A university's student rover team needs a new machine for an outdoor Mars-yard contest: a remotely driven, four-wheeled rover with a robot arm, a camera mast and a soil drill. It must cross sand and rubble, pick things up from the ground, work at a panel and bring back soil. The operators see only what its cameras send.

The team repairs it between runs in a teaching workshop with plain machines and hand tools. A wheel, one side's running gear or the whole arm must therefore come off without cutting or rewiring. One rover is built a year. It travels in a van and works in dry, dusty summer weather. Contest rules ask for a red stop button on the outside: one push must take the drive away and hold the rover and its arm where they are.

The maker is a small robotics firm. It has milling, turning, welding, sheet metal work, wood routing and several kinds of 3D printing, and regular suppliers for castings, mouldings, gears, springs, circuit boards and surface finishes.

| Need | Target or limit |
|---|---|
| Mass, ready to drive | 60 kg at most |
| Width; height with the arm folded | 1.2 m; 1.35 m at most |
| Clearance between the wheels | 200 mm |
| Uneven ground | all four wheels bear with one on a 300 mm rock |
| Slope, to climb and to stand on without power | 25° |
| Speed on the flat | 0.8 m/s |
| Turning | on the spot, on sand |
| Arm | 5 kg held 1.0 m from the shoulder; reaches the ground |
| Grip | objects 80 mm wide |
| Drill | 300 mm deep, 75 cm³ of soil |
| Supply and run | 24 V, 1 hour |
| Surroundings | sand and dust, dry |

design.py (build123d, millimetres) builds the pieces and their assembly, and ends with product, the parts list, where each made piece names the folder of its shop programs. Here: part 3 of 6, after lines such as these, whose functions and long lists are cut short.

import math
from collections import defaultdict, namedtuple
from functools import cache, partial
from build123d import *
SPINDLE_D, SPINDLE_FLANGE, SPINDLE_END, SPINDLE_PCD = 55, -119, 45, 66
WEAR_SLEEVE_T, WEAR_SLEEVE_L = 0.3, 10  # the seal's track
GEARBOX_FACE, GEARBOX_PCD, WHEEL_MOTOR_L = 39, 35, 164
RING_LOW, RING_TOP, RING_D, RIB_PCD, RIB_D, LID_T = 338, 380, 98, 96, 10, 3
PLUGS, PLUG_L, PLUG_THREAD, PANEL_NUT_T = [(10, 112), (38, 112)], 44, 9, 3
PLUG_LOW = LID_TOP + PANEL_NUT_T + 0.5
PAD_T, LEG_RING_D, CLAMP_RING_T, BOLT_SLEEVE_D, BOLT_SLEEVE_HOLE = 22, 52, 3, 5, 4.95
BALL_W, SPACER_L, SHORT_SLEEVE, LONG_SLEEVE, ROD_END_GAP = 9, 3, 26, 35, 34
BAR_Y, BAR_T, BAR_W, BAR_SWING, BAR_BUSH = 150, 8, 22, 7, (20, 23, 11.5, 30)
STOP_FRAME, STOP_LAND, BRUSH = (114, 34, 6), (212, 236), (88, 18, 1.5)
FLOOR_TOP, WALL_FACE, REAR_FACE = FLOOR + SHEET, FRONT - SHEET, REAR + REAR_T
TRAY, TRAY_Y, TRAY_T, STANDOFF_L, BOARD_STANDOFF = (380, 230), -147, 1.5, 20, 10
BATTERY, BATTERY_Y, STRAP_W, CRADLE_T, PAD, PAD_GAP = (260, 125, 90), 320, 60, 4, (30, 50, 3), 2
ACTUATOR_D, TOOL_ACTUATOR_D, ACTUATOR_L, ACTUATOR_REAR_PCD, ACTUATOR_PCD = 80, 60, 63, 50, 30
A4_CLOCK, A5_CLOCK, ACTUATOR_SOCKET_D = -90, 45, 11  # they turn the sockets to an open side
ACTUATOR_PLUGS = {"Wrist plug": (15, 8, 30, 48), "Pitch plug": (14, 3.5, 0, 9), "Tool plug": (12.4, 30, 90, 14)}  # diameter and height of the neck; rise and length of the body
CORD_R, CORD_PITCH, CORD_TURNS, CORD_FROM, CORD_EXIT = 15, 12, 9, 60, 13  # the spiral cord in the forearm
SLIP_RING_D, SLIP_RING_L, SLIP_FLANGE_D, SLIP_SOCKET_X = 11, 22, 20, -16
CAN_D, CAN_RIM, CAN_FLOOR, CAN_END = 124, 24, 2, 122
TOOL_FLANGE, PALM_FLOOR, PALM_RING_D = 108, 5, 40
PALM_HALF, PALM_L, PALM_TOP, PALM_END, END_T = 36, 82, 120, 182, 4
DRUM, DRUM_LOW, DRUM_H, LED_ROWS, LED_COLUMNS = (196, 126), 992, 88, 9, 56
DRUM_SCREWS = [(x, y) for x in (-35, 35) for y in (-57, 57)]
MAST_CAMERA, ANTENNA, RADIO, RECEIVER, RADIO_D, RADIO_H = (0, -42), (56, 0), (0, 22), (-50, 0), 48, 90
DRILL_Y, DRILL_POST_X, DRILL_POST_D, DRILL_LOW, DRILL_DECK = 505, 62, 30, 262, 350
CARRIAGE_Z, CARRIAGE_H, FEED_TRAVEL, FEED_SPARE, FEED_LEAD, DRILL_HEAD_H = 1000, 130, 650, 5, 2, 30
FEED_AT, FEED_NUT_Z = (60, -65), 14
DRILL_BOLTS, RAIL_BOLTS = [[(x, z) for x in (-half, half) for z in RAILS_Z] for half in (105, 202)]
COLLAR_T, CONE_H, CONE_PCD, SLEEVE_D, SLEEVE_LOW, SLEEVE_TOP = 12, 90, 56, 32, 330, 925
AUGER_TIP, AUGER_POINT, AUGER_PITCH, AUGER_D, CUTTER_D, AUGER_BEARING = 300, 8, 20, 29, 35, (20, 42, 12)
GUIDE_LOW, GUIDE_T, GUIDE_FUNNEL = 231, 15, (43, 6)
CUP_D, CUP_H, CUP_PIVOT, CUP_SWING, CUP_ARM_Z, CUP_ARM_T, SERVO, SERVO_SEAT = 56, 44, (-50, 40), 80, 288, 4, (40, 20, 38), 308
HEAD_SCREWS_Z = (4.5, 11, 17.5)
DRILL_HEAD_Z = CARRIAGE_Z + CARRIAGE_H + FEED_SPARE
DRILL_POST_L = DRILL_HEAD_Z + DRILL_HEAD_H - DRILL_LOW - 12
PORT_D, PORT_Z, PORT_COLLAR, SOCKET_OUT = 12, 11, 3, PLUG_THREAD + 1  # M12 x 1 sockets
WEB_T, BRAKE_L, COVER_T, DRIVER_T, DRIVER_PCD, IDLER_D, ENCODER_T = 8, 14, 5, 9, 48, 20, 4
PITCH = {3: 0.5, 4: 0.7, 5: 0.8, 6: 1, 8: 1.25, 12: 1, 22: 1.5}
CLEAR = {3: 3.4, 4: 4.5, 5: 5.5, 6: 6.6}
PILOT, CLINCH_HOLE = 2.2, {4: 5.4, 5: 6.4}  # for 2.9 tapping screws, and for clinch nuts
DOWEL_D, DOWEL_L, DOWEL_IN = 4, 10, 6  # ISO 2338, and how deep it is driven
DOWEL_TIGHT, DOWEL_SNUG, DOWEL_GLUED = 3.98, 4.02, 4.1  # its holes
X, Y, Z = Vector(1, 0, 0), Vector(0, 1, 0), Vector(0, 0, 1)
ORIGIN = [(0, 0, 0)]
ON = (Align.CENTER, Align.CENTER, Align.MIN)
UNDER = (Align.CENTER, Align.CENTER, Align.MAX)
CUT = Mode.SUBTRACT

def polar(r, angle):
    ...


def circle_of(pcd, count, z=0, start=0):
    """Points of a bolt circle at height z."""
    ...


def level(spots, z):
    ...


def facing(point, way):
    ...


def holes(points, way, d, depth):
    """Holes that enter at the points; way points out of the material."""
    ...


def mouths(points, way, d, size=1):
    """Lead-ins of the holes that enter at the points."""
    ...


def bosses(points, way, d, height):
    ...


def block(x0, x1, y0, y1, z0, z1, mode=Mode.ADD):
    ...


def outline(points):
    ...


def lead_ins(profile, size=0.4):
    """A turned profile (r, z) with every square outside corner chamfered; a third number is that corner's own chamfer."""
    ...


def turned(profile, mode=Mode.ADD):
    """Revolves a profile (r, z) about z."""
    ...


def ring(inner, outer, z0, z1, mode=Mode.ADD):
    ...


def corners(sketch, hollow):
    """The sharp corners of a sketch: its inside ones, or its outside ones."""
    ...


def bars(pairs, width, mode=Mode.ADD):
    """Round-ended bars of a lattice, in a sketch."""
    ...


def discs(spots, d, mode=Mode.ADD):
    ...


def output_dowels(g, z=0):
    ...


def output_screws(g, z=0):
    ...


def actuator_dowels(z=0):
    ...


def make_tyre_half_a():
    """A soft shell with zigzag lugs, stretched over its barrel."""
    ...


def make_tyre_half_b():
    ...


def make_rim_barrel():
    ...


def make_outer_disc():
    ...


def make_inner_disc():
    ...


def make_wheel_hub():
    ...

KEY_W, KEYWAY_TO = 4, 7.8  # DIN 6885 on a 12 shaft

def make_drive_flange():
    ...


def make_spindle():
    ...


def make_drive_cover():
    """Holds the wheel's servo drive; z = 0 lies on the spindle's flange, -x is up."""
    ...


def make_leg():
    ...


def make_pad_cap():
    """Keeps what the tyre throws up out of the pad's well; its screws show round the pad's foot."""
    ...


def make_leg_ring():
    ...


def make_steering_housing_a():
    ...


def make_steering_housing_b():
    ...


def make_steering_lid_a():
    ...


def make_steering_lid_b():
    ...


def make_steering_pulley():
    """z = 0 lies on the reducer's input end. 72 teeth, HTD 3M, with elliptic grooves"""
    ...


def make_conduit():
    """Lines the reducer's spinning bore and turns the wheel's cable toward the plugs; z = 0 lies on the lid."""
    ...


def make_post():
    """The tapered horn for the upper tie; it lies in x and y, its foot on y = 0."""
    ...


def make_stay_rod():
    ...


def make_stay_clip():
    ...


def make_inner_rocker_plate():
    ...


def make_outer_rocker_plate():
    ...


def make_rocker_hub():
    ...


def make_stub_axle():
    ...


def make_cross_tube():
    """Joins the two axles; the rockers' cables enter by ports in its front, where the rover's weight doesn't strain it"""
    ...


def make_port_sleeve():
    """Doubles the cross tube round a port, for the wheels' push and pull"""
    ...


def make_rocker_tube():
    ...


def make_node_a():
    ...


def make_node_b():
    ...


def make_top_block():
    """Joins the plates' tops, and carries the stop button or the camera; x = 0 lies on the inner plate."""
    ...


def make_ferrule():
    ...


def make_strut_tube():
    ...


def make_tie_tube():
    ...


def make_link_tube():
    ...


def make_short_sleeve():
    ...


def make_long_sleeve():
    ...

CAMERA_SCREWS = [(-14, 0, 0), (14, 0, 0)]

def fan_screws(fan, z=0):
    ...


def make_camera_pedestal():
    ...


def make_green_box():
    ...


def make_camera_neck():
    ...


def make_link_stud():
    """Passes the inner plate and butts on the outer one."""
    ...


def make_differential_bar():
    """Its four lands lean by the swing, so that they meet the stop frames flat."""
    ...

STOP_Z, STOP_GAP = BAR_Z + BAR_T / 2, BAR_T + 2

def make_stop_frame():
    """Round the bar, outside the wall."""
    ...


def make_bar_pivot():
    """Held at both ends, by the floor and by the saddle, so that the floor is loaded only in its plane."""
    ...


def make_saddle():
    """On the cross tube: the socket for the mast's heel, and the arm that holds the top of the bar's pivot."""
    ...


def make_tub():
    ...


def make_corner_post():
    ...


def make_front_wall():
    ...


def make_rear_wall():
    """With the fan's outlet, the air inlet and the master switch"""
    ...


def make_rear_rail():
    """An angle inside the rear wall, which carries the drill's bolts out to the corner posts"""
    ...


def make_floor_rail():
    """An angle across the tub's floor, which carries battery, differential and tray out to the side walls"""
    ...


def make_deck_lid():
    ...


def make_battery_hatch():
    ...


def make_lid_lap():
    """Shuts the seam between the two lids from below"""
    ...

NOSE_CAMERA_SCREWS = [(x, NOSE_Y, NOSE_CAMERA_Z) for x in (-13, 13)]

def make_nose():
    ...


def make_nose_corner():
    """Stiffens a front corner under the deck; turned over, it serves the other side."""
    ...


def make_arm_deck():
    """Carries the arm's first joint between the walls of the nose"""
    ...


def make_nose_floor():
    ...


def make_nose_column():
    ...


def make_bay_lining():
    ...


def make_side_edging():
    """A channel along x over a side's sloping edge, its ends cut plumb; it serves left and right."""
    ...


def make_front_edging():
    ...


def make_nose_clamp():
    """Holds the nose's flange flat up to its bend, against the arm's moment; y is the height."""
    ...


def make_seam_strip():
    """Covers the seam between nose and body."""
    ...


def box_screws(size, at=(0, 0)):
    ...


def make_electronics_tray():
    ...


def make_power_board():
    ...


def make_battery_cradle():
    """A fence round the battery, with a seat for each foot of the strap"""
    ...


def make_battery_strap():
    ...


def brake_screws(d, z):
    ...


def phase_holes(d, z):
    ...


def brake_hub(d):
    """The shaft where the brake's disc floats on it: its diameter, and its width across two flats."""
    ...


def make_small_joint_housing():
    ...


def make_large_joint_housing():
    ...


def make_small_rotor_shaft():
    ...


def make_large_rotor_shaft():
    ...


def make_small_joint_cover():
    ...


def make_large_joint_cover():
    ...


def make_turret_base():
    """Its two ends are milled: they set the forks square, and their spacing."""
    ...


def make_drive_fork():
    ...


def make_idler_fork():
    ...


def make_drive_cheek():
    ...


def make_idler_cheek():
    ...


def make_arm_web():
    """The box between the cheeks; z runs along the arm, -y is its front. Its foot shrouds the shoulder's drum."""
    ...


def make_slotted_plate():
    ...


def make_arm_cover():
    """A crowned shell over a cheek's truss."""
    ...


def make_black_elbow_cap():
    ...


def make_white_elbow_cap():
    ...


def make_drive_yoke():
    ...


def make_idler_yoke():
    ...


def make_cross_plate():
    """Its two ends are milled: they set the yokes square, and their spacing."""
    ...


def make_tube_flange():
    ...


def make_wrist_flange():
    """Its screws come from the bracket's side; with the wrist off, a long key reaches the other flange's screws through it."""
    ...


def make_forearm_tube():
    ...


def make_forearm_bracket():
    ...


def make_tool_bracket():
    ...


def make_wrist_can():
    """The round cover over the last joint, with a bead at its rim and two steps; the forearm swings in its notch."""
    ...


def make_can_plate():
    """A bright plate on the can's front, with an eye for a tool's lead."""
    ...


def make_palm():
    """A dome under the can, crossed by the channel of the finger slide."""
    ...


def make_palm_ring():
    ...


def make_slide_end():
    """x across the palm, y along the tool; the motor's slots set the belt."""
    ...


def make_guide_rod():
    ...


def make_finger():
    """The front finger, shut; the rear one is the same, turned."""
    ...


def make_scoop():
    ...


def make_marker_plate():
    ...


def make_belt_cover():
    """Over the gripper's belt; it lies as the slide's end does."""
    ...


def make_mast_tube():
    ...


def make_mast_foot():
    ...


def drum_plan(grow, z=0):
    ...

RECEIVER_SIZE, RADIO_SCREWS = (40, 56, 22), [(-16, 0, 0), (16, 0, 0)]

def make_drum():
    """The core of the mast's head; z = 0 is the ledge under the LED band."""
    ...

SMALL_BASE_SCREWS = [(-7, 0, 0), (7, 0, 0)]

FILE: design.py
def make_drum_lid():
    plan = drum_plan(4)
    with BuildPart() as lid:
        extrude(plan, amount=4)
        fillet(lid.edges().group_by(Axis.Z)[-1], 2)
        for x in (-22, 22):  # ribs
            block(x - 1, x + 1, 4 - DRUM[1] / 2, DRUM[1] / 2 - 4, -10, 0)
        block(4 - DRUM[0] / 2, DRUM[0] / 2 - 4, 11, 13, -10, 0)
        holes(level(DRUM_SCREWS, 4), Z, 3.2, 4)
        for (x, y), screws, lead_hole in ((MAST_CAMERA, SMALL_BASE_SCREWS, 6), (ANTENNA, SMALL_BASE_SCREWS, 6), (RADIO, RADIO_SCREWS, 16)):
            holes([(x + a, y + b, 4) for a, b, _ in screws], Z, CLEAR[3], 4)
            holes([(x, y, 4)], Z, lead_hole, 4)
    return lid.part


# ---------------------------------------------------------------- Drill; x and y from the auger's axis
DRILL_POSTS = [(-DRILL_POST_X, 0), (DRILL_POST_X, 0)]
FEED_MOTOR_SCREWS = [(FEED_AT[0] + x, FEED_AT[1] + y) for x in (-15.5, 15.5) for y in (-15.5, 15.5)]  # NEMA 17
FEED_NUT_SCREWS = [(FEED_AT[0] + x, FEED_AT[1]) for x in (-8.5, 8.5)]
DRILL_BACK, DRILL_DECK_T, SERVO_LEAD_Z = REAR_FACE - DRILL_Y, 8, 326
SERVO_OFF, HORN_SPOTS = -10, [(-7, 0, 0), (7, 0, 0)]  # the case's middle from its output; the horn's tapped holes
SERVO_SCREWS = [(SERVO_OFF + x, y, 0) for x in (-24, 24) for y in (-5, 5)]  # standard servo, holes 48 x 10


def make_drill_bracket():
    """Two gussets on the rear wall carry a deck with the posts' sockets, the sleeve's guide and the servo's shelf; behind the body"""
    high = DRILL_BOLTS[1][1] + 14
    with BuildPart() as bracket:
        block(-94, 94, DRILL_BACK, 48, DRILL_DECK - DRILL_DECK_T, DRILL_DECK)
        for side in (-1, 1):
            gusset = [(DRILL_BACK, DRILL_LOW), (22, DRILL_LOW), (48, DRILL_DECK - 20), (48, DRILL_DECK), (DRILL_BACK + 14, high), (DRILL_BACK, high)]
            extrude(Plane.YZ.offset(side * 88) * outline(gusset), amount=6, dir=X * side)
            extrude(Plane.YZ.offset(side * 88) * outline([(DRILL_BACK + 18, DRILL_DECK + 14), (10, DRILL_DECK + 14), (DRILL_BACK + 18, high - 58)]), amount=6, dir=X * side, mode=CUT)
            block(side * 88, side * 116, DRILL_BACK, DRILL_BACK + 6, DRILL_LOW, high)
            block(side * 70, side * 90, -4, 4, DRILL_LOW, DRILL_DECK)
        bosses(level(DRILL_POSTS, DRILL_LOW), Z, DRILL_POST_D + 10, DRILL_DECK - DRILL_LOW)
        bosses(level(DRILL_POSTS, GUIDE_LOW), Z, 18, DRILL_LOW - GUIDE_LOW)
        block(-DRILL_POST_X, DRILL_POST_X, -7, 7, GUIDE_LOW, GUIDE_LOW + GUIDE_T)
        ring(0, CUTTER_D + 15, GUIDE_LOW, GUIDE_LOW + GUIDE_T)
        holes([(0, 0, GUIDE_LOW)], -Z, CUTTER_D + 1, GUIDE_T)
        mouths([(0, 0, GUIDE_LOW + GUIDE_T)], Z, CUTTER_D + 1, 4)
        with Locations((0, 0, GUIDE_LOW)):  # catches the cutting turn on its way up, which may stand 2.5 off centre
            Cone(GUIDE_FUNNEL[0] / 2, (CUTTER_D + 1) / 2, GUIDE_FUNNEL[1], align=ON, mode=CUT)
        with Locations((*CUP_PIVOT, SERVO_SEAT)):
            block(-42, SERVO_OFF + 28, -13, 13, 0, 8)
            block(-42, -2, -28, -13, 0, 8)
            block(SERVO_OFF - SERVO[0] / 2 - 0.3, SERVO_OFF + SERVO[0] / 2 + 0.3, -SERVO[1] / 2 - 0.3, SERVO[1] / 2 + 0.3, 0, 8, CUT)
            holes(SERVO_SCREWS, -Z, PILOT, 8)
        holes(level(DRILL_POSTS, DRILL_DECK), Z, DRILL_POST_D + 0.2, DRILL_DECK - DRILL_LOW - 4)
        mouths(level(DRILL_POSTS, DRILL_DECK), Z, DRILL_POST_D + 0.2)
        holes([(0, 0, DRILL_DECK)], Z, 82, DRILL_DECK_T)
        holes([(*FEED_AT, DRILL_DECK)], Z, 24, DRILL_DECK_T)
        holes(level(FEED_MOTOR_SCREWS, DRILL_DECK), Z, CLEAR[3], DRILL_DECK_T)
        holes(level(FEED_MOTOR_SCREWS, DRILL_DECK), Z, 6.4, 4)
        holes([(x, DRILL_BACK, z) for x, z in DRILL_BOLTS], -Y, CLEAR[5], 6)
        holes([(94, FEED_AT[1], DRILL_DECK - 35)], X, 12, 6)  # for the feed motor's cable
        holes([(-94, y, SERVO_LEAD_Z) for y in (FEED_AT[1], CUP_PIVOT[1] - 4)], -X, 10, 6)  # for the servo's lead
    return bracket.part


def make_drill_post():
    with BuildPart() as post:
        ring(DRILL_POST_D - 2, DRILL_POST_D, 0, DRILL_POST_L)
        holes([(DRILL_POST_D / 2, 0, DRILL_HEAD_Z - DRILL_LOW - 4 + z) for z in HEAD_SCREWS_Z], X, PILOT, 5)
    return post.part


def make_carriage():
    with BuildPart() as carriage:
        with BuildSketch() as plan:
            RectangleRounded(96, 62, 5)
            discs(DRILL_POSTS, 44)
            fillet(corners(plan, True), 3)
        extrude(amount=CARRIAGE_H)
        with BuildSketch(Plane.XY.offset(FEED_NUT_Z)):  # the feed nut's lug
            bars([(FEED_AT, (DRILL_POST_X - 2, -10))], 30)
        extrude(amount=24)
        with BuildSketch(Plane.XY.offset(8)):
            RectangleRounded(80, 56, 4)
        extrude(amount=CARRIAGE_H, mode=CUT)
        holes(level(DRILL_POSTS, 0), -Z, DRILL_POST_D + 2, CARRIAGE_H)
        for z, way in ((0, -Z), (CARRIAGE_H, Z)):
            holes(level(DRILL_POSTS, z), way, DRILL_POST_D + 4.2, 25)
        holes([(0, 0, 0)], -Z, 25.2, 8)
        holes(circle_of(GEARBOX_PCD, 4), -Z, CLEAR[4], 8)
        holes(circle_of(CONE_PCD, 4, 0, 45), -Z, 3.2, 8)
        holes([(*FEED_AT, FEED_NUT_Z)], -Z, 10.4, 24)
        holes(level(FEED_NUT_SCREWS, FEED_NUT_Z), -Z, PILOT, 12)
        holes([(0, 31, CARRIAGE_H - 20)], Y, 14, 4)  # cable port
        for z in (24, 65, 106):
            holes([(x, -31, z) for x in (-30, 30)], -Y, 8, 1)
    return carriage.part


def head_screws(side):
    return [(side * (DRILL_POST_X + 22), 0, z) for z in HEAD_SCREWS_Z], X * side


def make_drill_head():
    with BuildPart() as head:
        with BuildSketch() as plan:
            bars([DRILL_POSTS], 44)
            bars([(FEED_AT, (DRILL_POST_X - 2, 0))], 26)
        extrude(amount=DRILL_HEAD_H)
        fillet(head.edges().group_by(Axis.Z)[-1], 3)
        with BuildSketch():
            RectangleRounded(80, 36, 6)
        extrude(amount=DRILL_HEAD_H - 4, mode=CUT)
        holes(level(DRILL_POSTS, 0), -Z, DRILL_POST_D + 0.2, DRILL_HEAD_H - 8)
        mouths(level(DRILL_POSTS, 0), -Z, DRILL_POST_D + 0.2)
        for side in (-1, 1):
            holes(*head_screws(side), 3.2, 10)
        holes([(*FEED_AT, DRILL_HEAD_H)], Z, 10.2, DRILL_HEAD_H)
        holes(level(DRILL_POSTS, DRILL_HEAD_H), Z, PILOT, 8)
    return head.part


def make_cable_clip():
    """A fork on the drill's head for the carriage's lead."""
    with BuildPart() as clip:
        with BuildSketch(Plane.XZ) as face:
            add(outline([(-13, 0), (13, 0), (13, 26), (4, 26), (4, 5), (-4, 5), (-4, 26), (-13, 26)]))
            fillet(face.vertices().group_by(Axis.Y)[-1], 3)
        extrude(amount=8, both=True)
        holes([(0, 0, 5)], Z, 3.2, 5)
    return clip.part


BEARING_LIP_R = AUGER_BEARING[1] / 2 - 2.5


def make_cone_collar():
    """Its lip takes the auger's thrust from the bearing into the carriage."""
    with BuildPart() as collar:
        turned(lead_ins([(BEARING_LIP_R, -COLLAR_T), (39, -COLLAR_T, 2), (39, 0), (23, 0), (23, -COLLAR_T / 2), (BEARING_LIP_R, -COLLAR_T / 2)], 0.6))
        holes(circle_of(CONE_PCD, 4, 0, 45), Z, 3.2, COLLAR_T)
    return collar.part


def make_sample_cone():
    """Holds the auger's bearing and the sleeve, and spills what the full flights push up; z = 0 lies under the collar."""
    seat, race, deep = SLEEVE_TOP - (CARRIAGE_Z - COLLAR_T), AUGER_BEARING[1] / 2 + 0.05, -AUGER_BEARING[2]
    with BuildPart() as cone:
        turned([(race, 0), (33, 0), (32.5, -16), (29, -42), (27, -44), (22, seat - 6), (21, -CONE_H), (SLEEVE_D / 2 + 0.1, -CONE_H), (SLEEVE_D / 2 + 0.1, seat), (SLEEVE_D / 2 - 1, seat),
                (SLEEVE_D / 2 - 1, seat + 2), (20, seat + 2), (25, -42), (28, -22), (BEARING_LIP_R, deep - 2.5), (BEARING_LIP_R, deep), (race, deep)])
        mouths([(0, 0, 0)], Z, 2 * race, 0.6)
        mouths([(0, 0, -CONE_H)], -Z, SLEEVE_D + 0.2)
        holes(circle_of(CONE_PCD, 4, 0, 45), Z, PILOT, 14)
        holes([(0, 35, COUPLING_LOW + COUPLING_PIN + COLLAR_T)], Y, 5, 70)  # the auger's pin is driven in and out through here
        block(-12, 12, 0, 35, seat + 2, seat + 19, CUT)  # spill window at the back
    return cone.part


SLEEVE_BEVEL = 0.7


def make_drill_sleeve():
    """Follows the wider cutting turn down the hole, and keeps the soil on the flights; its foot is bevelled inside."""
    r = SLEEVE_D / 2
    with BuildPart() as sleeve:
        turned([(r - 1 + SLEEVE_BEVEL, 0), (r, 0), (r, SLEEVE_TOP - SLEEVE_LOW), (r - 1, SLEEVE_TOP - SLEEVE_LOW), (r - 1, SLEEVE_BEVEL)])
    return sleeve.part


COUPLING_LOW, COUPLING_L, COUPLING_PIN = -37, 30, 7  # from the carriage's underside
COUPLING_CLIP = -COLLAR_T - COUPLING_LOW
AUGER_KEY_W, AUGER_KEYWAY_TO = 3, 6.4  # DIN 6885 on a 10 shaft
COUPLING_SEAT_R = AUGER_BEARING[0] / 2 + 0.005  # k5
COUPLING_PROFILE = lead_ins([  # DIN 471 groove for a 20 shaft
    (5.01, 0), (12.5, 0), (12.5, COUPLING_CLIP - AUGER_BEARING[2]), (COUPLING_SEAT_R, COUPLING_CLIP - AUGER_BEARING[2]), (COUPLING_SEAT_R, COUPLING_CLIP, 0), (9.5, COUPLING_CLIP),
    (9.5, COUPLING_CLIP + 1.3), (COUPLING_SEAT_R, COUPLING_CLIP + 1.3, 0), (COUPLING_SEAT_R, COUPLING_L), (5.01, COUPLING_L)])


def make_auger_coupling():
    """Pinned to the auger and held in the bearing; it slides on the motor's key, which so takes no thrust"""
    with BuildPart() as coupling:
        turned(COUPLING_PROFILE)
        block(0, AUGER_KEYWAY_TO, -AUGER_KEY_W / 2, AUGER_KEY_W / 2, 0, COUPLING_L, CUT)
        holes([(0, 12.5, COUPLING_PIN)], Y, DOWEL_TIGHT, 25)
    return coupling.part


CUP_REACH, CUP_ANGLE = math.hypot(*CUP_PIVOT), math.degrees(math.atan2(-CUP_PIVOT[1], -CUP_PIVOT[0]))


def make_cup_arm():
    """Swings the cup under the lifted auger, which then runs backward and empties its flights"""
    with BuildPart() as arm:
        with BuildSketch() as plan:
            bars([((0, 0), (CUP_REACH, 0))], 22)
            discs([(CUP_REACH, 0)], CUP_D + 7)
            fillet(corners(plan, True), 6)
            discs([(CUP_REACH, 0)], CUP_D + 0.6, CUT)
            discs(HORN_SPOTS, CLEAR[3], CUT)
        extrude(amount=CUP_ARM_T)
    return arm.part


def make_sample_cup():
    """Holds 90 cm3, hangs by its rim and lifts out"""
    r = CUP_D / 2
    with BuildPart() as cup:
        turned([(0, 2 - CUP_H), (r - 1.5, 2 - CUP_H), (r, 3.5 - CUP_H), (r, 0), (r + 2.5, 0), (r + 2.5, 2), (r - 1.5, 2), (r - 1.5, 5 - CUP_H), (r - 3, 3.5 - CUP_H), (0, 3.5 - CUP_H)])
    return cup.part


# ---------------------------------------------------------------- Bought parts
def hexagon(across_flats, z0, z1, mode=Mode.ADD):
    with BuildSketch(Plane.XY.offset(z0)) as section:
        RegularPolygon(across_flats / 2, 6, major_radius=False)
    extrude(section.sketch, amount=z1 - z0, mode=mode)


def shank(m, length):
    return [(m / 2, 0), (m / 2, 0.12 * m - length), (0.38 * m, -length), (0, -length)]

def make_cap_screw(m, length):
    head = {3: 5.5, 4: 7, 5: 8.5, 6: 10}[m] / 2
    with BuildPart() as screw:
        turned([(0, m), (0.9 * head, m), (head, 0.9 * m), (head, 0)] + shank(m, length))
        hexagon({3: 2.5, 4: 3, 5: 4, 6: 5}[m], 0.45 * m, m, CUT)
    return screw.part


def make_button_screw(m, length):
    head, high = 0.95 * m if m < 6 else 5.25, 0.55 * m
    with BuildPart() as screw:
        turned([(0, high), (0.42 * head, high), (0.72 * head, 0.72 * high), (0.91 * head, 0.4 * high), (head, 0.15 * high), (head, 0)] + shank(m, length))
        hexagon({3: 2, 4: 2.5, 5: 3, 6: 4}[m] * 0.9, 0.35 * high, high, CUT)
    return screw.part


def make_tapping_screw(d, length):
    with BuildPart() as screw:
        turned([(0, 0.83 * d), (0.62 * d, 0.83 * d), (0.95 * d, 0.48 * d), (0.95 * d, 0), (d / 2, 0), (d / 2, 0.8 * d - length), (0.1 * d, -length), (0, -length)])
        block(-1.3, 1.3, -0.3, 0.3, 0.4 * d, d, CUT)
        block(-0.3, 0.3, -1.3, 1.3, 0.4 * d, d, CUT)
    return screw.part


def make_set_screw(m, length):
    with BuildPart() as screw:
        turned([(0, 0)] + shank(m, length))
        hexagon(m / 2, -0.4 * length, 0, CUT)
    return screw.part


def make_nut(m, locking):
    flats, high, whole = {4: (7, 3.2, 5), 5: (8, 4.7, 6.2), 6: (10, 5.2, 7)}[m]
    with BuildPart() as nut:
        hexagon(flats, 0, high)
        if locking:
            turned([(0, high), (0.47 * flats, high), (0.4 * flats, whole), (0, whole)])
        ring(0, m, 0, whole, CUT)
    return nut.part


def make_ring(bore, outside, high):
    with BuildPart() as part:
        ring(bore, outside, 0, high)
    return part.part


def make_insert():
    with BuildPart() as insert:
        ring(4, 5, -8, 0)
    return insert.part


def make_clinch_nut(m, body):
    with BuildPart() as nut:
        turned([(m / 2, -0.9), (CLINCH_HOLE[m] / 2, -0.9), (CLINCH_HOLE[m] / 2, 0), (body / 2, 0), (body / 2, 2), (m / 2, 2)])
    return nut.part


def make_standoff(m, flats, length):
    with BuildPart() as standoff:
        hexagon(flats, 0, length)
        ring(0, m, 0, length, CUT)
    return standoff.part


def make_bearing_ring(size, inner):
    bore, outside, wide = size
    split = bore + 0.32 * (outside - bore)
    with BuildPart() as part:
        if inner:
            turned(lead_ins([(bore / 2, 0), (split / 2, 0, 0), (split / 2, wide, 0), (bore / 2, wide)], 0.3))
        else:
            rim = (outside - 0.3 * (outside - bore)) / 2
            turned(lead_ins([(split / 2 + 0.02, 0.3, 0), (rim, 0.3), (rim, 0, 0), (outside / 2, 0), (outside / 2, wide), (rim, wide, 0), (rim, wide - 0.3), (split / 2 + 0.02, wide - 0.3, 0)], 0.3))
    return part.part


def make_flanged_bush(bore, outside, length, flange):
    """The flange lies above z = 0; it comes 0.04 over its seat."""
    with BuildPart() as bush:
        turned(lead_ins([(bore / 2 + 0.02, 1), (flange / 2, 1, 0), (flange / 2, 0, 0), (outside / 2 + 0.02, 0), (outside / 2 + 0.02, 1 - length), (bore / 2 + 0.02, 1 - length, 0)], 0.3))
    return bush.part


def make_hub_seal():
    """The dust lip lies at z = 0."""
    track = SPINDLE_D / 2 + WEAR_SLEEVE_T
    with BuildPart() as seal:
        turned([(34, 0), (34, 7.6), (33.6, 8), (32.5, 8), (32.5, 1.5), (30, 1.5), (29.3, 6), (track, 5.5), (track, 5), (28.8, 2), (track, 0.4), (track, 0)])
    return seal.part


def make_wear_sleeve():
    """0.04 tight; it is driven on by its flange."""
    bore, track = SPINDLE_D / 2 - 0.02, SPINDLE_D / 2 + WEAR_SLEEVE_T
    with BuildPart() as sleeve:
        turned([(bore, 0), (31, 0), (31, WEAR_SLEEVE_T), (track, WEAR_SLEEVE_T), (track, WEAR_SLEEVE_L - 0.5), (track - 0.2, WEAR_SLEEVE_L), (bore, WEAR_SLEEVE_L)])
    return sleeve.part


def make_circlip(groove, thick, wide):
    with BuildPart() as clip:
        with BuildSketch():
            discs([(-0.2 * wide, 0)], groove + 1.6 * wide)
            discs([(groove / 2 + 0.6 * wide, y * wide * 0.75) for y in (-1, 1)], 1.3 * wide)
            Circle(groove / 2, mode=CUT)
            Rectangle(groove, 1.5, align=(Align.MIN, Align.CENTER), mode=CUT)
            discs([(groove / 2 + 0.7 * wide, y * wide * 0.8) for y in (-1, 1)], 2, CUT)
        extrude(amount=thick)
    return clip.part


def make_dowel(d, length):
    with BuildPart() as pin:
        turned(lead_ins([(0, 0), (d / 2, 0), (d / 2, length), (0, length)], 0.1 * d))
    return pin.part


def make_rod_end_eye():
    """M6; the bore runs along y, the stud points down."""
    with BuildPart() as eye:
        bosses([(0, -3.375, 0)], Y, 20, 6.75)
        chamfer(eye.edges().filter_by(GeomType.CIRCLE), 0.8)
        turned([(0, -8), (3.3, -8), (3.3, -11), (3, -14), (3, -35), (2.3, -36), (0, -36)])
        Sphere(6.38, mode=CUT)
    return eye.part


def make_rod_end_ball():
    with BuildPart() as ball:
        Sphere(6.35)
        Box(13, BALL_W, 13, mode=Mode.INTERSECT)
        holes([(0, 5, 0)], Y, 6, 10)
    return ball.part


def make_rod_end():
    """Eye and ball are two parts; where the ball stands still they are drawn as one"""
    with BuildPart() as end:
        add(make_rod_end_eye())
        bosses([(0, -3, 0)], Y, 13.5, 6)
        bosses([(0, -BALL_W / 2, 0)], Y, 9, BALL_W)
        holes([(0, 5, 0)], Y, 6, 10)
    return end.part


def make_reducer_housing(g):
    with BuildPart() as case:
        turned(lead_ins([(g.shaft / 2 + 0.45, -g.depth, 0), (g.body / 2, -g.depth), (g.body / 2, 0), (g.od / 2, 0, 0), (g.od / 2, g.ft, 0), (g.body / 2, g.ft), (g.body / 2, g.out - 1),
                         (g.out_d / 2 + 0.45, g.out - 1, 0), (g.out_d / 2 + 0.45, 2), (g.shaft / 2 + 0.45, 2, 0)], 0.8))
        holes(circle_of(g.pcd, g.n, g.ft), Z, g.m + 0.5, g.ft)
    return case.part


def make_reducer_output(g):
    with BuildPart() as disc:
        turned(lead_ins([(g.shaft / 2 + 0.45, 2.3), (g.out_d / 2, 2.3), (g.out_d / 2, g.out), (g.shaft / 2 + 0.45, g.out)], 0.5))
        holes(output_screws(g, g.out), Z, g.out_m, 2 * g.out_m)
        holes(output_dowels(g, g.out), Z, DOWEL_TIGHT, DOWEL_IN)
    return disc.part


def make_reducer_input(g):
    with BuildPart() as shaft:
        turned(lead_ins([(g.bore / 2, -g.low), (g.in_d / 2, -g.low), (g.in_d / 2, -g.depth - 0.4), (g.shaft / 2, -g.depth - 0.4), (g.shaft / 2, g.out + 1), (g.bore / 2, g.out + 1)]))
        holes(circle_of(g.in_pcd, 6, -g.low), -Z, 3, 5)
    return shaft.part


def make_stator(d):
    """Stack and end windings of a frameless motor; z = 0 is the stack's lower face."""
    coil, inner, outer = (d.coil - d.stack) / 2, d.gap / 2 + 1.3, d.stator / 2 - 2
    with BuildPart() as stator:
        turned(lead_ins([(inner, -coil), (outer, -coil), (outer, d.stack + coil), (inner, d.stack + coil)], 1.5))
        with PolarLocations((inner + outer) / 2, 18):
            Box(outer - inner + 2, 1, 4 * d.coil, mode=CUT)
        ring(d.gap, d.stator, 0, d.stack)
    return stator.part


def make_rotor(d):
    with BuildPart() as rotor:
        ring(d.seat, d.gap - 1.2, -2, d.stack + 2)
        with PolarLocations(d.gap / 2 - 0.6, 20):
            Box(5, 0.5, 4 * d.coil, mode=CUT)  # between the magnets
    return rotor.part


def make_brake_body(d):
    """Friction plate, armature and coil; z = 0 bolts to the housing's web."""
    r = brake_hub(d)[0] / 2 + 3.3
    with BuildPart() as body:
        turned([(r, 0), (d.rear / 2 - 1, 0), (d.rear / 2 - 1, -BRAKE_L), (r, -BRAKE_L), (r, -6), (d.rear / 2 - 6.5, -6), (d.rear / 2 - 6.5, -2), (r, -2)])
        holes(brake_screws(d, 0) + phase_holes(d, 0), Z, CLEAR[3], BRAKE_L)
    return body.part


def make_brake_disc(d):
    """Slides on the shaft's two flats, so that the armature presses it on the friction plate."""
    across, flats = brake_hub(d)
    r = across / 2
    with BuildPart() as disc:
        turned([(0, -1), (r + 3, -1), (r + 3, -2.1), (d.rear / 2 - 7, -2.1), (d.rear / 2 - 7, -5.9), (r + 3, -5.9), (r + 3, -12), (0, -12)])
        with BuildSketch():
            Circle(r + 0.05)
            Rectangle(2 * across, flats + 0.1, mode=Mode.INTERSECT)
        extrude(amount=-BRAKE_L, mode=CUT)
    return disc.part


def driver_header(d):
    """Its radius and its angle."""
    return d.rear / 2 - 6.5, 60


def make_joint_driver(d):
    """A round servo drive on its heat spreader, with the encoder's reader and a keyed header for the socket's tails."""
    with BuildPart() as driver:
        ring(18, d.rear - 5, 0, 7)
        with Locations((0, 0, 7)):
            with PolarLocations(d.bearing[0] / 2 - 1, 6):
                Box(7, 7, DRIVER_T - 7, align=ON)
            with PolarLocations(driver_header(d)[0], 1, driver_header(d)[1]):
                Box(7, 10, 5, align=ON)
        holes(circle_of(DRIVER_PCD, 3, 0, 60), -Z, 3, 6)
    return driver.part


def actuator_flange(d):
    """The radius of a wrist actuator's output."""
    return 0.3 * d + 3


def make_actuator_case(d):
    """With the brake in its rear end. One keyed socket is sunk in its side; the lead to the next drive is plugged in at the rear of its bore, or beside it on the smaller one."""
    r, face, race = d / 2, ACTUATOR_L - 3, actuator_flange(d) + 0.3
    with BuildPart() as case:
        turned(lead_ins([(7.3, 0), (29, 0), (29, 5), (r, 5), (r, face), (race, face), (race, 48), (r - 4, 48), (r - 4, 8), (7.3, 8)], 0.6))
        ring(d - 1, d + 1, 21, 22, CUT)
        holes([(-r, 0, ACTUATOR_L / 2)], -X, ACTUATOR_SOCKET_D, 3)
        if d == TOOL_ACTUATOR_D:
            holes([(SLIP_SOCKET_X, 0, 0)], -Z, 7, 3)
        holes(circle_of(ACTUATOR_REAR_PCD, 4, 0, 45), -Z, 4, 7)
    return case.part


def make_actuator_stator(d):
    with BuildPart() as stator:
        turned(lead_ins([(d / 2 - 13, 10), (d / 2 - 4, 10, 0), (d / 2 - 4, 25, 0), (d / 2 - 13, 25)], 1.5))
    return stator.part


def make_actuator_rotor(d):
    """Magnets and wave generator."""
    magnets, wave = d / 2 - 13.4, actuator_flange(d) - 1.8
    with BuildPart() as rotor:
        turned([(7.3, 8.3), (10, 8.3), (10, 11), (magnets, 11), (magnets, 24), (10, 24), (10, 30), (wave, 30), (wave, 37), (7.3, 37)])
    return rotor.part


def make_actuator_output(d):
    """Flange, flexspline cup and cable tube."""
    r = actuator_flange(d)
    with BuildPart() as output:
        turned([(6, 2), (7, 2), (7, 49), (r - 1.5, 49), (r - 1.5, 29), (r - 0.7, 29), (r - 0.7, 49), (r, 49), (r, ACTUATOR_L - 0.5), (r - 0.5, ACTUATOR_L), (6, ACTUATOR_L)])
        holes(circle_of(ACTUATOR_PCD, 6, ACTUATOR_L), Z, 3, 7)
        holes(actuator_dowels(ACTUATOR_L), Z, DOWEL_SNUG, DOWEL_IN)  # the dowels slide in by hand, with retaining compound
    return output.part


def make_wheel_gearbox():
    """The case of gearbox, motor, brake and encoder; its face lies on z = 0."""
    with BuildPart() as case:
        turned(lead_ins([(6.1, 2), (12, 2), (12, 0), (21, 0), (21, -68), (20, -68), (20, -128), (21, -128), (21, 14 - WHEEL_MOTOR_L), (17, 14 - WHEEL_MOTOR_L), (17, -WHEEL_MOTOR_L), (0, -WHEEL_MOTOR_L),
                         (0, -126), (18, -126), (18, -72), (3.2, -72), (3.2, -66), (17.6, -66), (17.6, -12), (6.1, -12)], 0.3))
        holes(circle_of(GEARBOX_PCD, 4, 0, 45), Z, 4, 8)
    return case.part


def make_wheel_rotor():
    """Magnet rotor and sun pinion."""
    with BuildPart() as rotor:
        turned([(0, -125.7), (3, -125.7), (3, -118), (10, -118), (10, -80), (3, -80), (3, -64), (5, -64), (5, -48), (0, -48)])
    return rotor.part


def make_wheel_output():
    """Planet carriers and the keyed shaft."""
    with BuildPart() as output:
        turned([(0, -47.5), (5.3, -47.5), (5.3, -65), (17.2, -65), (17.2, -12.3), (5.99, -12.3), (5.99, 24.5), (5.5, 25), (0, 25)])
        block(0, KEYWAY_TO - 0.3, 0.01 - KEY_W / 2, KEY_W / 2 - 0.01, 10, 23)
    return output.part


def make_motor_case(d, length, pilot, shaft, spots, m):
    """A round motor whose face lies on z = 0."""
    with BuildPart() as case:
        turned(lead_ins([(0, -length), (d / 2, -length), (d / 2, 0), (pilot / 2, 0), (pilot / 2, 2), (shaft / 2 + 0.05, 2), (shaft / 2 + 0.05, -10), (d / 4 + 0.4, -10), (d / 4 + 0.4, 6 - length), (0, 6 - length)], 0.4))
        ring(d - 1, d + 1, -0.45 * length - 1, -0.45 * length, CUT)
        holes(spots, Z, m, 2 * m)
    return case.part


def make_motor_shaft(d, length, shaft, out):
    """Its rotor, and a shaft with a flat toward +x; the 10 shaft has a key there."""
    with BuildPart() as rotor:
        turned([(0, 6.3 - length), (d / 4, 6.3 - length), (d / 4, -10.3), (shaft / 2, -10.3), (shaft / 2, out - 0.4), (shaft / 2 - 0.4, out), (0, out)])
        if shaft < 10:
            block(shaft / 2 - 0.5, shaft, -shaft, shaft, 5, out, CUT)
        else:
            block(0, AUGER_KEYWAY_TO - 0.2, 0.01 - AUGER_KEY_W / 2, AUGER_KEY_W / 2 - 0.01, out - 13, out - 1)
    return rotor.part


def make_pulley(d, teeth, wide, hub):
    """Bore 5; the teeth stand on z = 1, the hub above them has a set screw toward +x."""
    with BuildPart() as pulley:
        with BuildSketch():
            Circle(d / 2)
            discs(circle_of(d - 0.3, teeth), 1.9 * d / teeth, CUT)
        extrude(amount=wide + 2)
        for z in (0, wide + 1):
            ring(0, d + 3, z, z + 1)
        ring(0, 15, wide + 2, wide + 2 + hub)
        ring(0, 5.02, 0, wide + 2 + hub, CUT)
        holes([(7.5, 0, wide + 2 + hub / 2)], X, 3, 7.5)
    return pulley.part


def make_belt(first, second, centres, wide, thick):
    """Round two pulleys, the second one on +x. Its teeth are left off"""
    lean = math.degrees(math.acos((first - second) / 2 / centres))
    with BuildPart() as belt:
        with BuildSketch():
            for grow, mode in ((thick, Mode.ADD), (0, CUT)):
                a, b = polar(first / 2 + grow, lean), polar(second / 2 + grow, lean)
                discs([(0, 0)], first + 2 * grow, mode)
                discs([(centres, 0)], second + 2 * grow, mode)
                add(outline([a, (a[0], -a[1]), (centres + b[0], -b[1]), (centres + b[0], b[1])]), mode=mode)
        extrude(amount=wide / 2, both=True)
    return belt.part


SOCKET_L = PLUG_LOW - RING_TOP + PLUG_THREAD


def make_socket():
    """M12 x 1, from under the panel; the plug seals on its face."""
    with BuildPart() as socket:
        turned(lead_ins([(0, -30), (10, -30, 2), (10, -5), (0, -5)]))
        hexagon(18, -5, 0)
        ring(0, PORT_D, 0, SOCKET_L)
    return socket.part


def make_joint_socket():
    """M12 x 1, screwed into a wall from the front."""
    with BuildPart() as socket:
        hexagon(16, 0, PORT_COLLAR)
        ring(0, PORT_D, -6, PORT_COLLAR + SOCKET_OUT)
    return socket.part


def make_plug():
    with BuildPart() as plug:
        turned([(PORT_D / 2, 0), (9.5, 0), (9.5, 16), (8, 17), (8, 34), (5, PLUG_L), (0, PLUG_L), (0, PLUG_THREAD), (PORT_D / 2, PLUG_THREAD)])
    return plug.part


def plug_tail(name, reach=0):
    """Where the lead leaves a wrist actuator's plug, or a point so much further on."""
    _, neck, rise, long = ACTUATOR_PLUGS[name]
    x, z = polar(long + reach, rise)
    return x, 0, neck + z


def make_actuator_plug(d, neck, rise, long):
    """Its nose latches in a wrist actuator's socket, under z = 0; the body leaves the neck toward +x, rising by an angle."""
    with BuildPart() as plug:
        turned(lead_ins([(0, -3), (ACTUATOR_SOCKET_D / 2 + 0.02, -3), (ACTUATOR_SOCKET_D / 2 + 0.02, 0), (d / 2, 0), (d / 2, neck + 5, 1.5), (0, neck + 5)]))
        x, z = polar(1, rise)
        with Locations(facing((0, 0, neck), (x, 0, z))):
            add(Solid.make_cone(min(neck, d / 2 - 0.5), min(neck, d / 2 - 0.5) - 0.3, long))
    return plug.part


def make_slip_ring_stator():
    """Its flange lies under z = 0."""
    with BuildPart() as stator:
        turned([(0, -CAN_FLOOR), (SLIP_FLANGE_D / 2, -CAN_FLOOR), (SLIP_FLANGE_D / 2, 0), (SLIP_RING_D / 2, 0), (SLIP_RING_D / 2, SLIP_RING_L - 0.5), (SLIP_RING_D / 2 - 0.5, SLIP_RING_L),
                (2.55, SLIP_RING_L), (2.55, 2), (0, 2)])
    return stator.part


def make_slip_ring_rotor():
    with BuildPart() as rotor:
        turned(lead_ins([(0, 2.1), (2.5, 2.1), (2.5, SLIP_RING_L + 6), (0, SLIP_RING_L + 6)]))
    return rotor.part


def make_box(size):
    """A closed electronic unit with cooling ribs and two tapped holes in its base."""
    with BuildPart() as box:
        Box(*size, align=ON)
        fillet(box.edges().filter_by(Axis.Z), 3)
        with Locations((0, 0, size[2])):
            with GridLocations(7, 0, int(size[0] / 7) - 2, 1):
                Box(3.5, size[1] - 8, size[2] / 4, mode=CUT)
        holes(box_screws(size), -Z, 3, 7)
    return box.part


def make_battery():
    with BuildPart() as battery:
        Box(*BATTERY, align=ON)
        fillet(battery.edges(), 4)
        bosses([(x, -BATTERY[1] / 2, BATTERY[2] / 2) for x in (60, 100)], -Y, 14, 4)
    return battery.part


def make_stereo_camera():
    with BuildPart() as camera:
        with BuildSketch(Plane.XZ):
            with Locations((0, 15)):
                RectangleRounded(175, 30, 13)
        extrude(amount=19, both=True)
        fillet(camera.edges().group_by(Axis.Y)[0], 2)
        holes([(x, -19, 15) for x in (-60, 60)], -Y, 20, 2)
        bosses([(x, -17, 15) for x in (-60, 60)], -Y, 11, 1.2)
        holes(CAMERA_SCREWS, -Z, 3, 7)
    return camera.part


def make_mast_camera():
    with BuildPart() as camera:
        block(-11, 11, -8, 8, 0, 12)
        block(-13, 13, -11, 11, 12, 40)
        fillet(camera.edges().filter_by(Axis.Y).group_by(Axis.Z)[-1], 3)
        bosses([(0, -11, 26)], -Y, 15, 10)
        holes([(0, -21, 26)], -Y, 10, 1.5)
        holes(SMALL_BASE_SCREWS, -Z, 3, 7)
    return camera.part


def make_antenna():
    with BuildPart() as antenna:
        turned([(0, 0), (13, 0), (13, 9), (10, 12), (4, 13), (3, 22), (0, 23)])
        holes(SMALL_BASE_SCREWS, -Z, 3, 7)
    return antenna.part


def make_radio():
    """Its antennas stand inside the white shell."""
    with BuildPart() as radio:
        Cylinder(RADIO_D / 2, RADIO_H, align=ON)
        fillet(radio.edges().group_by(Axis.Z)[-1], 6)
        holes(RADIO_SCREWS, -Z, 3, 7)
    return radio.part


def make_nose_camera():
    with BuildPart() as camera:
        with BuildSketch():
            RectangleRounded(36, 22, 5)
        extrude(amount=12)
        turned([(0, 12), (9, 12), (9, 24), (6, 24), (6, 22), (0, 23)])
        holes([(x, 0, 0) for x, _, _ in NOSE_CAMERA_SCREWS], -Z, 3, 8)
    return camera.part


def make_stop_body():
    with BuildPart() as body:
        turned([(0, -14), (11, -14), (11, 0), (14.75, 0), (14.75, 11), (16, 12), (16, 20), (0, 20)])
    return body.part


def make_stop_head():
    with BuildPart() as head:
        turned([(0, 20), (17, 20), (18, 28), (20, 31), (20, 35), (17, 38), (0, 39)])
    return head.part


def make_stop_contacts():
    """The fixing ring with the two contact blocks; z = 0 lies behind the panel."""
    with BuildPart() as contacts:
        ring(0, 29, -13, 0)
        block(-19, 19, -10, 10, -44, -13)
        ring(0, 22, -12, 0, CUT)
    return contacts.part


def make_master_switch():
    with BuildPart() as switch:
        turned([(0, -42), (24, -42), (24, 0), (11, 0), (11, 12), (0, 12)])
        block(-10, 10, -3, 3, 12, 30)
    return switch.part


def make_fan(sizes):
    size, deep, _, m = sizes
    with BuildPart() as fan:
        with BuildSketch():
            RectangleRounded(size, size, 4)
            Circle(size / 2 - 1.5, mode=CUT)
            discs(fan_screws(sizes), m, CUT)
        extrude(amount=deep)
        ring(0, 0.44 * size, 0, deep - 2)
        with PolarLocations(0.34 * size, 7):
            with Locations(Location((0, 0, deep / 2), (40, 0, 0))):
                Box(0.28 * size, 0.2 * size, 1)
    return fan.part


def make_grommet(hole, panel, bores):
    """For a hole in a panel that stands on z = 0; bores: x, y and diameter of each cable that it grips."""
    r, lip = hole / 2, hole // 15
    with BuildPart() as grommet:
        turned([(0, -2), (r, -2), (r + lip, 0), (r, 0), (r, panel), (r + lip, panel), (r, panel + 2), (0, panel + 2)])
        for x, y, d in bores:
            holes([(x, y, panel + 2)], Z, d, panel + 4)
    return grommet.part


def make_bung(hole, bore):
    """Pushed into a hole, 0.4 tight, with its head on z = 0."""
    with BuildPart() as bung:
        turned([(bore / 2, -6), (hole / 2 - 0.5, -6), (hole / 2 + 0.2, -5), (hole / 2 + 0.2, 0), (hole / 2 + 1.5, 0), (hole / 2 + 1, 1.5), (bore / 2, 1.5)])
    return bung.part


def make_cord_bung():
    """Shuts the wrist flange's bore, 0.4 tight, and grips the end of the spiral cord."""
    with BuildPart() as bung:
        turned(lead_ins([(0, 0), (18.2, 0), (18.2, 4), (0, 4)]))
        holes([(0, CORD_EXIT, 4)], Z, 5, 4)
    return bung.part


def make_hole_cap(hole):
    """A hollow cap, 0.7 tight, with its head on z = 0."""
    r = hole / 2
    with BuildPart() as cap:
        turned([(0, 0), (r - 1, 0), (r - 1, -3.5), (r - 0.3, -3.5), (r + 0.35, -2.5), (r + 0.35, 0), (r + 1.5, 0), (r + 1, 1.5), (0, 1.5)])
    return cap.part


def make_pad(size):
    with BuildPart() as pad:
        Box(*size, align=UNDER)
    return pad.part


def make_brush():
    """Hangs over a stop frame's window. Its bristles are drawn as one sheet, parted where the bar stands"""
    long, high, thick = BRUSH
    with BuildPart() as brush:
        block(-long / 2, long / 2, high - STOP_GAP / 2 - 6, high - STOP_GAP / 2, 0, thick)
        block(-long / 2, long / 2, -STOP_GAP / 2, high - STOP_GAP / 2, 0.2, thick - 0.3)
        block(-BAR_W / 2 - 1, BAR_W / 2 + 1, -STOP_GAP / 2, BAR_T / 2 + 0.2, 0, thick, CUT)
    return brush.part


def make_bumper():
    with BuildPart() as bumper:
        turned([(0, -12), (8, -12), (10, 0), (2, 0), (2, 10), (0, 10)])
    return bumper.part


def make_grip_screw():
    """Tr8 x 2, right-hand on one half and left-hand on the other; the long journal takes the pulley."""
    with BuildPart() as screw:
        end = PALM_L - 1.1
        turned([(0, -PALM_L - END_T), (2.5, -PALM_L - END_T), (2.5, -end), (4, -end), (4, end), (2.5, end), (2.5, PALM_L + END_T + 20), (0, PALM_L + END_T + 20)])
        block(2, 3, -3, 3, PALM_L + END_T + 6, PALM_L + END_T + 20, CUT)
    return screw.part


def make_grip_nut():
    with BuildPart() as nut:
        Box(14, 14, 14)
        Cylinder(4.05, 14, mode=CUT)
    return nut.part


def make_feed_motor():
    with BuildPart() as motor:
        with BuildSketch() as frame:
            Rectangle(42, 42)
            chamfer(frame.vertices(), 4)
        extrude(amount=-48)
        ring(0, 22, 0, 2)
        ring(0, 26.6, -42, -8, CUT)
        ring(0, 8.1, -8, 2, CUT)
        holes([(x - FEED_AT[0], y - FEED_AT[1], 0) for x, y in FEED_MOTOR_SCREWS], Z, 3, 5)
    return motor.part


FEED_SCREW_L = DRILL_HEAD_Z + DRILL_HEAD_H + 2 - (DRILL_DECK - DRILL_DECK_T)


def make_feed_screw():
    with BuildPart() as screw:
        turned([(0, -41.7), (13, -41.7), (13, -8.3), (4, -8.3), (4, FEED_SCREW_L - 1), (3, FEED_SCREW_L), (0, FEED_SCREW_L)])
    return screw.part


def make_feed_nut():
    with BuildPart() as nut:
        turned([(4.05, -3.5), (11.5, -3.5), (11.5, 0), (5.1, 0), (5.1, 12), (4.05, 12)])
        holes([(x - FEED_AT[0], 0, 0) for x, _ in FEED_NUT_SCREWS], Z, 3.2, 3.5)
    return nut.part


AUGER_L = CARRIAGE_Z - 20 - AUGER_TIP


def auger_turn(d):
    with BuildSketch() as section:
        Circle(5)
        add(outline([(0, 0), polar(d / 2, -14), polar(d / 2, 14)]))
    return Solid.extrude_linear_with_rotation(section.face(), (0, 0, 0), (0, 0, AUGER_PITCH), 360)


def make_auger():
    """A right-hand ground auger with a 10 shank; z = 0 is its point. Its first turn cuts wider than the sleeve, and the flights, at 12 degrees, hold the soil when they stand."""
    turns, cutter, flight = (SLEEVE_TOP - AUGER_TIP) // AUGER_PITCH, auger_turn(CUTTER_D), auger_turn(AUGER_D)
    with BuildPart() as auger:
        with Locations((0, 0, AUGER_POINT)):
            add(cutter)
        with Locations(*[(0, 0, AUGER_POINT + k * AUGER_PITCH) for k in range(1, turns)]):
            add(flight)
        turned([(0, 0), (5, AUGER_POINT), (0, AUGER_POINT)])
        ring(0, 10, AUGER_POINT + turns * AUGER_PITCH, AUGER_L)
        holes([(0, 5, CARRIAGE_Z + COUPLING_LOW + COUPLING_PIN - AUGER_TIP)], Y, 4.05, 10)
    return auger.part


SERVO_HORN = CUP_ARM_Z + CUP_ARM_T - SERVO_SEAT


def make_servo_case():
    """Its ears lie under z = 0; the output points down."""
    long, wide, high = SERVO
    with BuildPart() as case:
        block(SERVO_OFF - long / 2, SERVO_OFF + long / 2, -wide / 2, wide / 2, -10, high - 10)
        fillet(case.edges().filter_by(Axis.Z), 1.5)
        block(SERVO_OFF - 27, SERVO_OFF + 27, -8, 8, -2.5, 0)
        holes(SERVO_SCREWS, Z, 3.2, 2.5)
        holes([(0, 0, -10)], -Z, 6.1, 8)
    return case.part


def make_servo_output():
    """The splined shaft with its round horn."""
    with BuildPart() as output:
        turned([(0, SERVO_HORN), (10, SERVO_HORN), (10, SERVO_HORN + 4), (3, SERVO_HORN + 4), (3, -2.1), (0, -2.1)])
        holes(level(HORN_SPOTS, SERVO_HORN), -Z, 3, 4)
    return output.part


def make_led_band():
    """A flexible matrix, wrapped round the drum."""
    outside, inside = drum_plan(1.5), drum_plan(0.1)
    way = outside.face().outer_wire()
    with BuildPart() as band:
        extrude(outside, amount=DRUM_H)
        with Locations(*[Plane(way @ (k / LED_COLUMNS), x_dir=way % (k / LED_COLUMNS)).location * Pos(0, 0, DRUM_H * (row + 0.5) / LED_ROWS) for k in range(LED_COLUMNS) for row in range(LED_ROWS)]):
            Box(5, 2.2, 5)
        extrude(inside, amount=DRUM_H, mode=CUT)
    return band.part


# ---------------------------------------------------------------- The pieces
SHAPES, PIECES = {}, {}
ALLOY, SHEET_ALLOY, NYLON = "aluminium 6061-T6", "aluminium 5052-H32", "PA12"
BRIGHT, BLACK, ANODISED, PAINTED = "aluminium", "#1b1c1f plastic", "#1d1f23 anodised aluminium", "#202024 paint"
LIME, YELLOW, GOLD = "#c4d80f plastic", "#e6bd12 plastic", "#d9b21c anodised aluminium"

for material, finish, makers in [
    (NYLON, BLACK, [make_rim_barrel, make_drive_cover, make_leg, make_pad_cap, make_conduit, make_node_a, make_node_b, make_top_block, make_camera_pedestal, make_camera_neck, make_wrist_can, make_palm, make_finger,
                    make_belt_cover, make_mast_foot, make_drum, make_drill_bracket, make_carriage, make_drill_head, make_sample_cone, make_arm_cover, make_black_elbow_cap, make_saddle, make_battery_cradle,
                    make_nose_corner, make_cup_arm]),
    (NYLON, "#1f2c3a plastic", [make_arm_web]),
    (NYLON, "#77775c plastic", [make_steering_pulley]),
    (NYLON, LIME, [make_stay_clip]),
    ("rubber", "#c4d80f rubber", [make_tyre_half_a, make_tyre_half_b]),
    (NYLON, "#dcd86a plastic", [make_side_edging, make_front_edging, make_seam_strip, make_drum_lid, make_cable_clip]),
    (NYLON, YELLOW, [make_scoop, make_cone_collar]),
    (NYLON, "#12a85a plastic", [make_green_box]),
    (NYLON, "white plastic", [make_marker_plate, make_white_elbow_cap, make_sample_cup]),
    (ALLOY, BRIGHT, [make_spindle, make_steering_housing_a, make_steering_housing_b, make_steering_lid_a, make_steering_lid_b, make_post, make_inner_rocker_plate, make_outer_rocker_plate, make_short_sleeve, make_long_sleeve,
                     make_differential_bar, make_rear_rail, make_floor_rail, make_cross_tube, make_port_sleeve, make_corner_post, make_arm_deck, make_nose_column, make_small_rotor_shaft, make_large_rotor_shaft, make_turret_base, make_drive_fork,
                     make_idler_fork, make_drill_sleeve, make_leg_ring, make_palm_ring, make_forearm_bracket, make_tool_bracket]),
    (ALLOY, "#77787c anodised aluminium", [make_outer_disc, make_inner_disc]),
    (ALLOY, ANODISED, [make_wheel_hub, make_stay_rod, make_rocker_hub, make_rocker_tube, make_strut_tube, make_tie_tube, make_link_tube, make_small_joint_housing, make_large_joint_housing, make_small_joint_cover,
                       make_large_joint_cover, make_drive_cheek, make_idler_cheek, make_drive_yoke, make_idler_yoke, make_cross_plate, make_slide_end, make_forearm_tube, make_mast_tube, make_drill_post, make_stop_frame]),
    (ALLOY, "#55748c anodised aluminium", [make_slotted_plate]),
    (ALLOY, GOLD, [make_ferrule, make_tube_flange, make_wrist_flange]),
    ("aluminium 7075-T6", BRIGHT, [make_stub_axle, make_drive_flange, make_link_stud, make_bar_pivot, make_auger_coupling]),
    (SHEET_ALLOY, PAINTED, [make_tub, make_rear_wall, make_deck_lid, make_battery_hatch, make_nose, make_nose_clamp, make_nose_floor]),
    (SHEET_ALLOY, BRIGHT, [make_front_wall, make_bay_lining, make_electronics_tray, make_battery_strap, make_lid_lap, make_can_plate]),
    ("stainless steel 304", "stainless steel", [make_guide_rod]),
    ("FR4", "green", [make_power_board]),
]:
    for maker in makers:
        folder = maker.__name__.removeprefix("make_")
        name = folder.replace("_", " ").capitalize()
        SHAPES[name], PIECES[name] = maker, {"folder": folder, "material": material, "finish": finish}


def buy(name, maker, sold_as, material=None, finish=None, grams=None, threads=None, **more):
    facts = {"bought": sold_as, "material": material, "finish": finish, "grams": grams, "threads": threads, **more}
    SHAPES[name], PIECES[name] = maker, {key: value for key, value in facts.items() if value}


def threads(points, way, m, depth, male=False):
    """Threads of a bought part that begin at the points and run against way."""
    return [{"male": male, "d": m, "pitch": PITCH[m], "from": list(Vector(p)), "to": list(Vector(p) - way * depth)} for p in points]


def buy_screw(name):
    """A screw by its name, such as Cap screw M3x8."""
    kind, _, size = name.split()
    standard, maker = {"Cap": ("ISO4762", make_cap_screw), "Button": ("ISO7380", make_button_screw), "Tapping": ("TAPPING", make_tapping_screw), "Set": ("ISO4026", make_set_screw)}[kind]
    d, length = map(float, size.lstrip("M").split("x"))
    buy(name, partial(maker, d, length), f"{standard} {size}", finish="stainless steel")
    return length


for m in (4, 5, 6):
    buy(f"Lock nut M{m}", partial(make_nut, m, True), f"ISO10511 M{m}")
buy("Nut M6", partial(make_nut, 6, False), "ISO4032 M6")
buy("Insert", make_insert, "INSERT M4x8")
buy("Clinch nut", partial(make_clinch_nut, 4, 7.9), "CLINCH M4")
buy("Axle clinch nut", partial(make_clinch_nut, 5, 8.7), "CLINCH M5")
for name, long in (("Leg sleeve", PAD_T), ("Palm sleeve", PALM_FLOOR)):
    buy(name, partial(make_ring, 3.2, BOLT_SLEEVE_D, long), f"compression limiter 3.2 x {BOLT_SLEEVE_D} x {long}", "stainless steel", "stainless steel", long / 11)
buy("Spacer", partial(make_ring, 6.2, 9, SPACER_L), "rod end spacer 6 x 9 x 3", "stainless steel", "stainless steel", 0.8)
buy("Tray standoff", partial(make_standoff, 4, 7, STANDOFF_L), "hexagon standoff M4 x 20, tapped through", "brass", "nickel", 5, threads(ORIGIN, -Z, 4, STANDOFF_L))
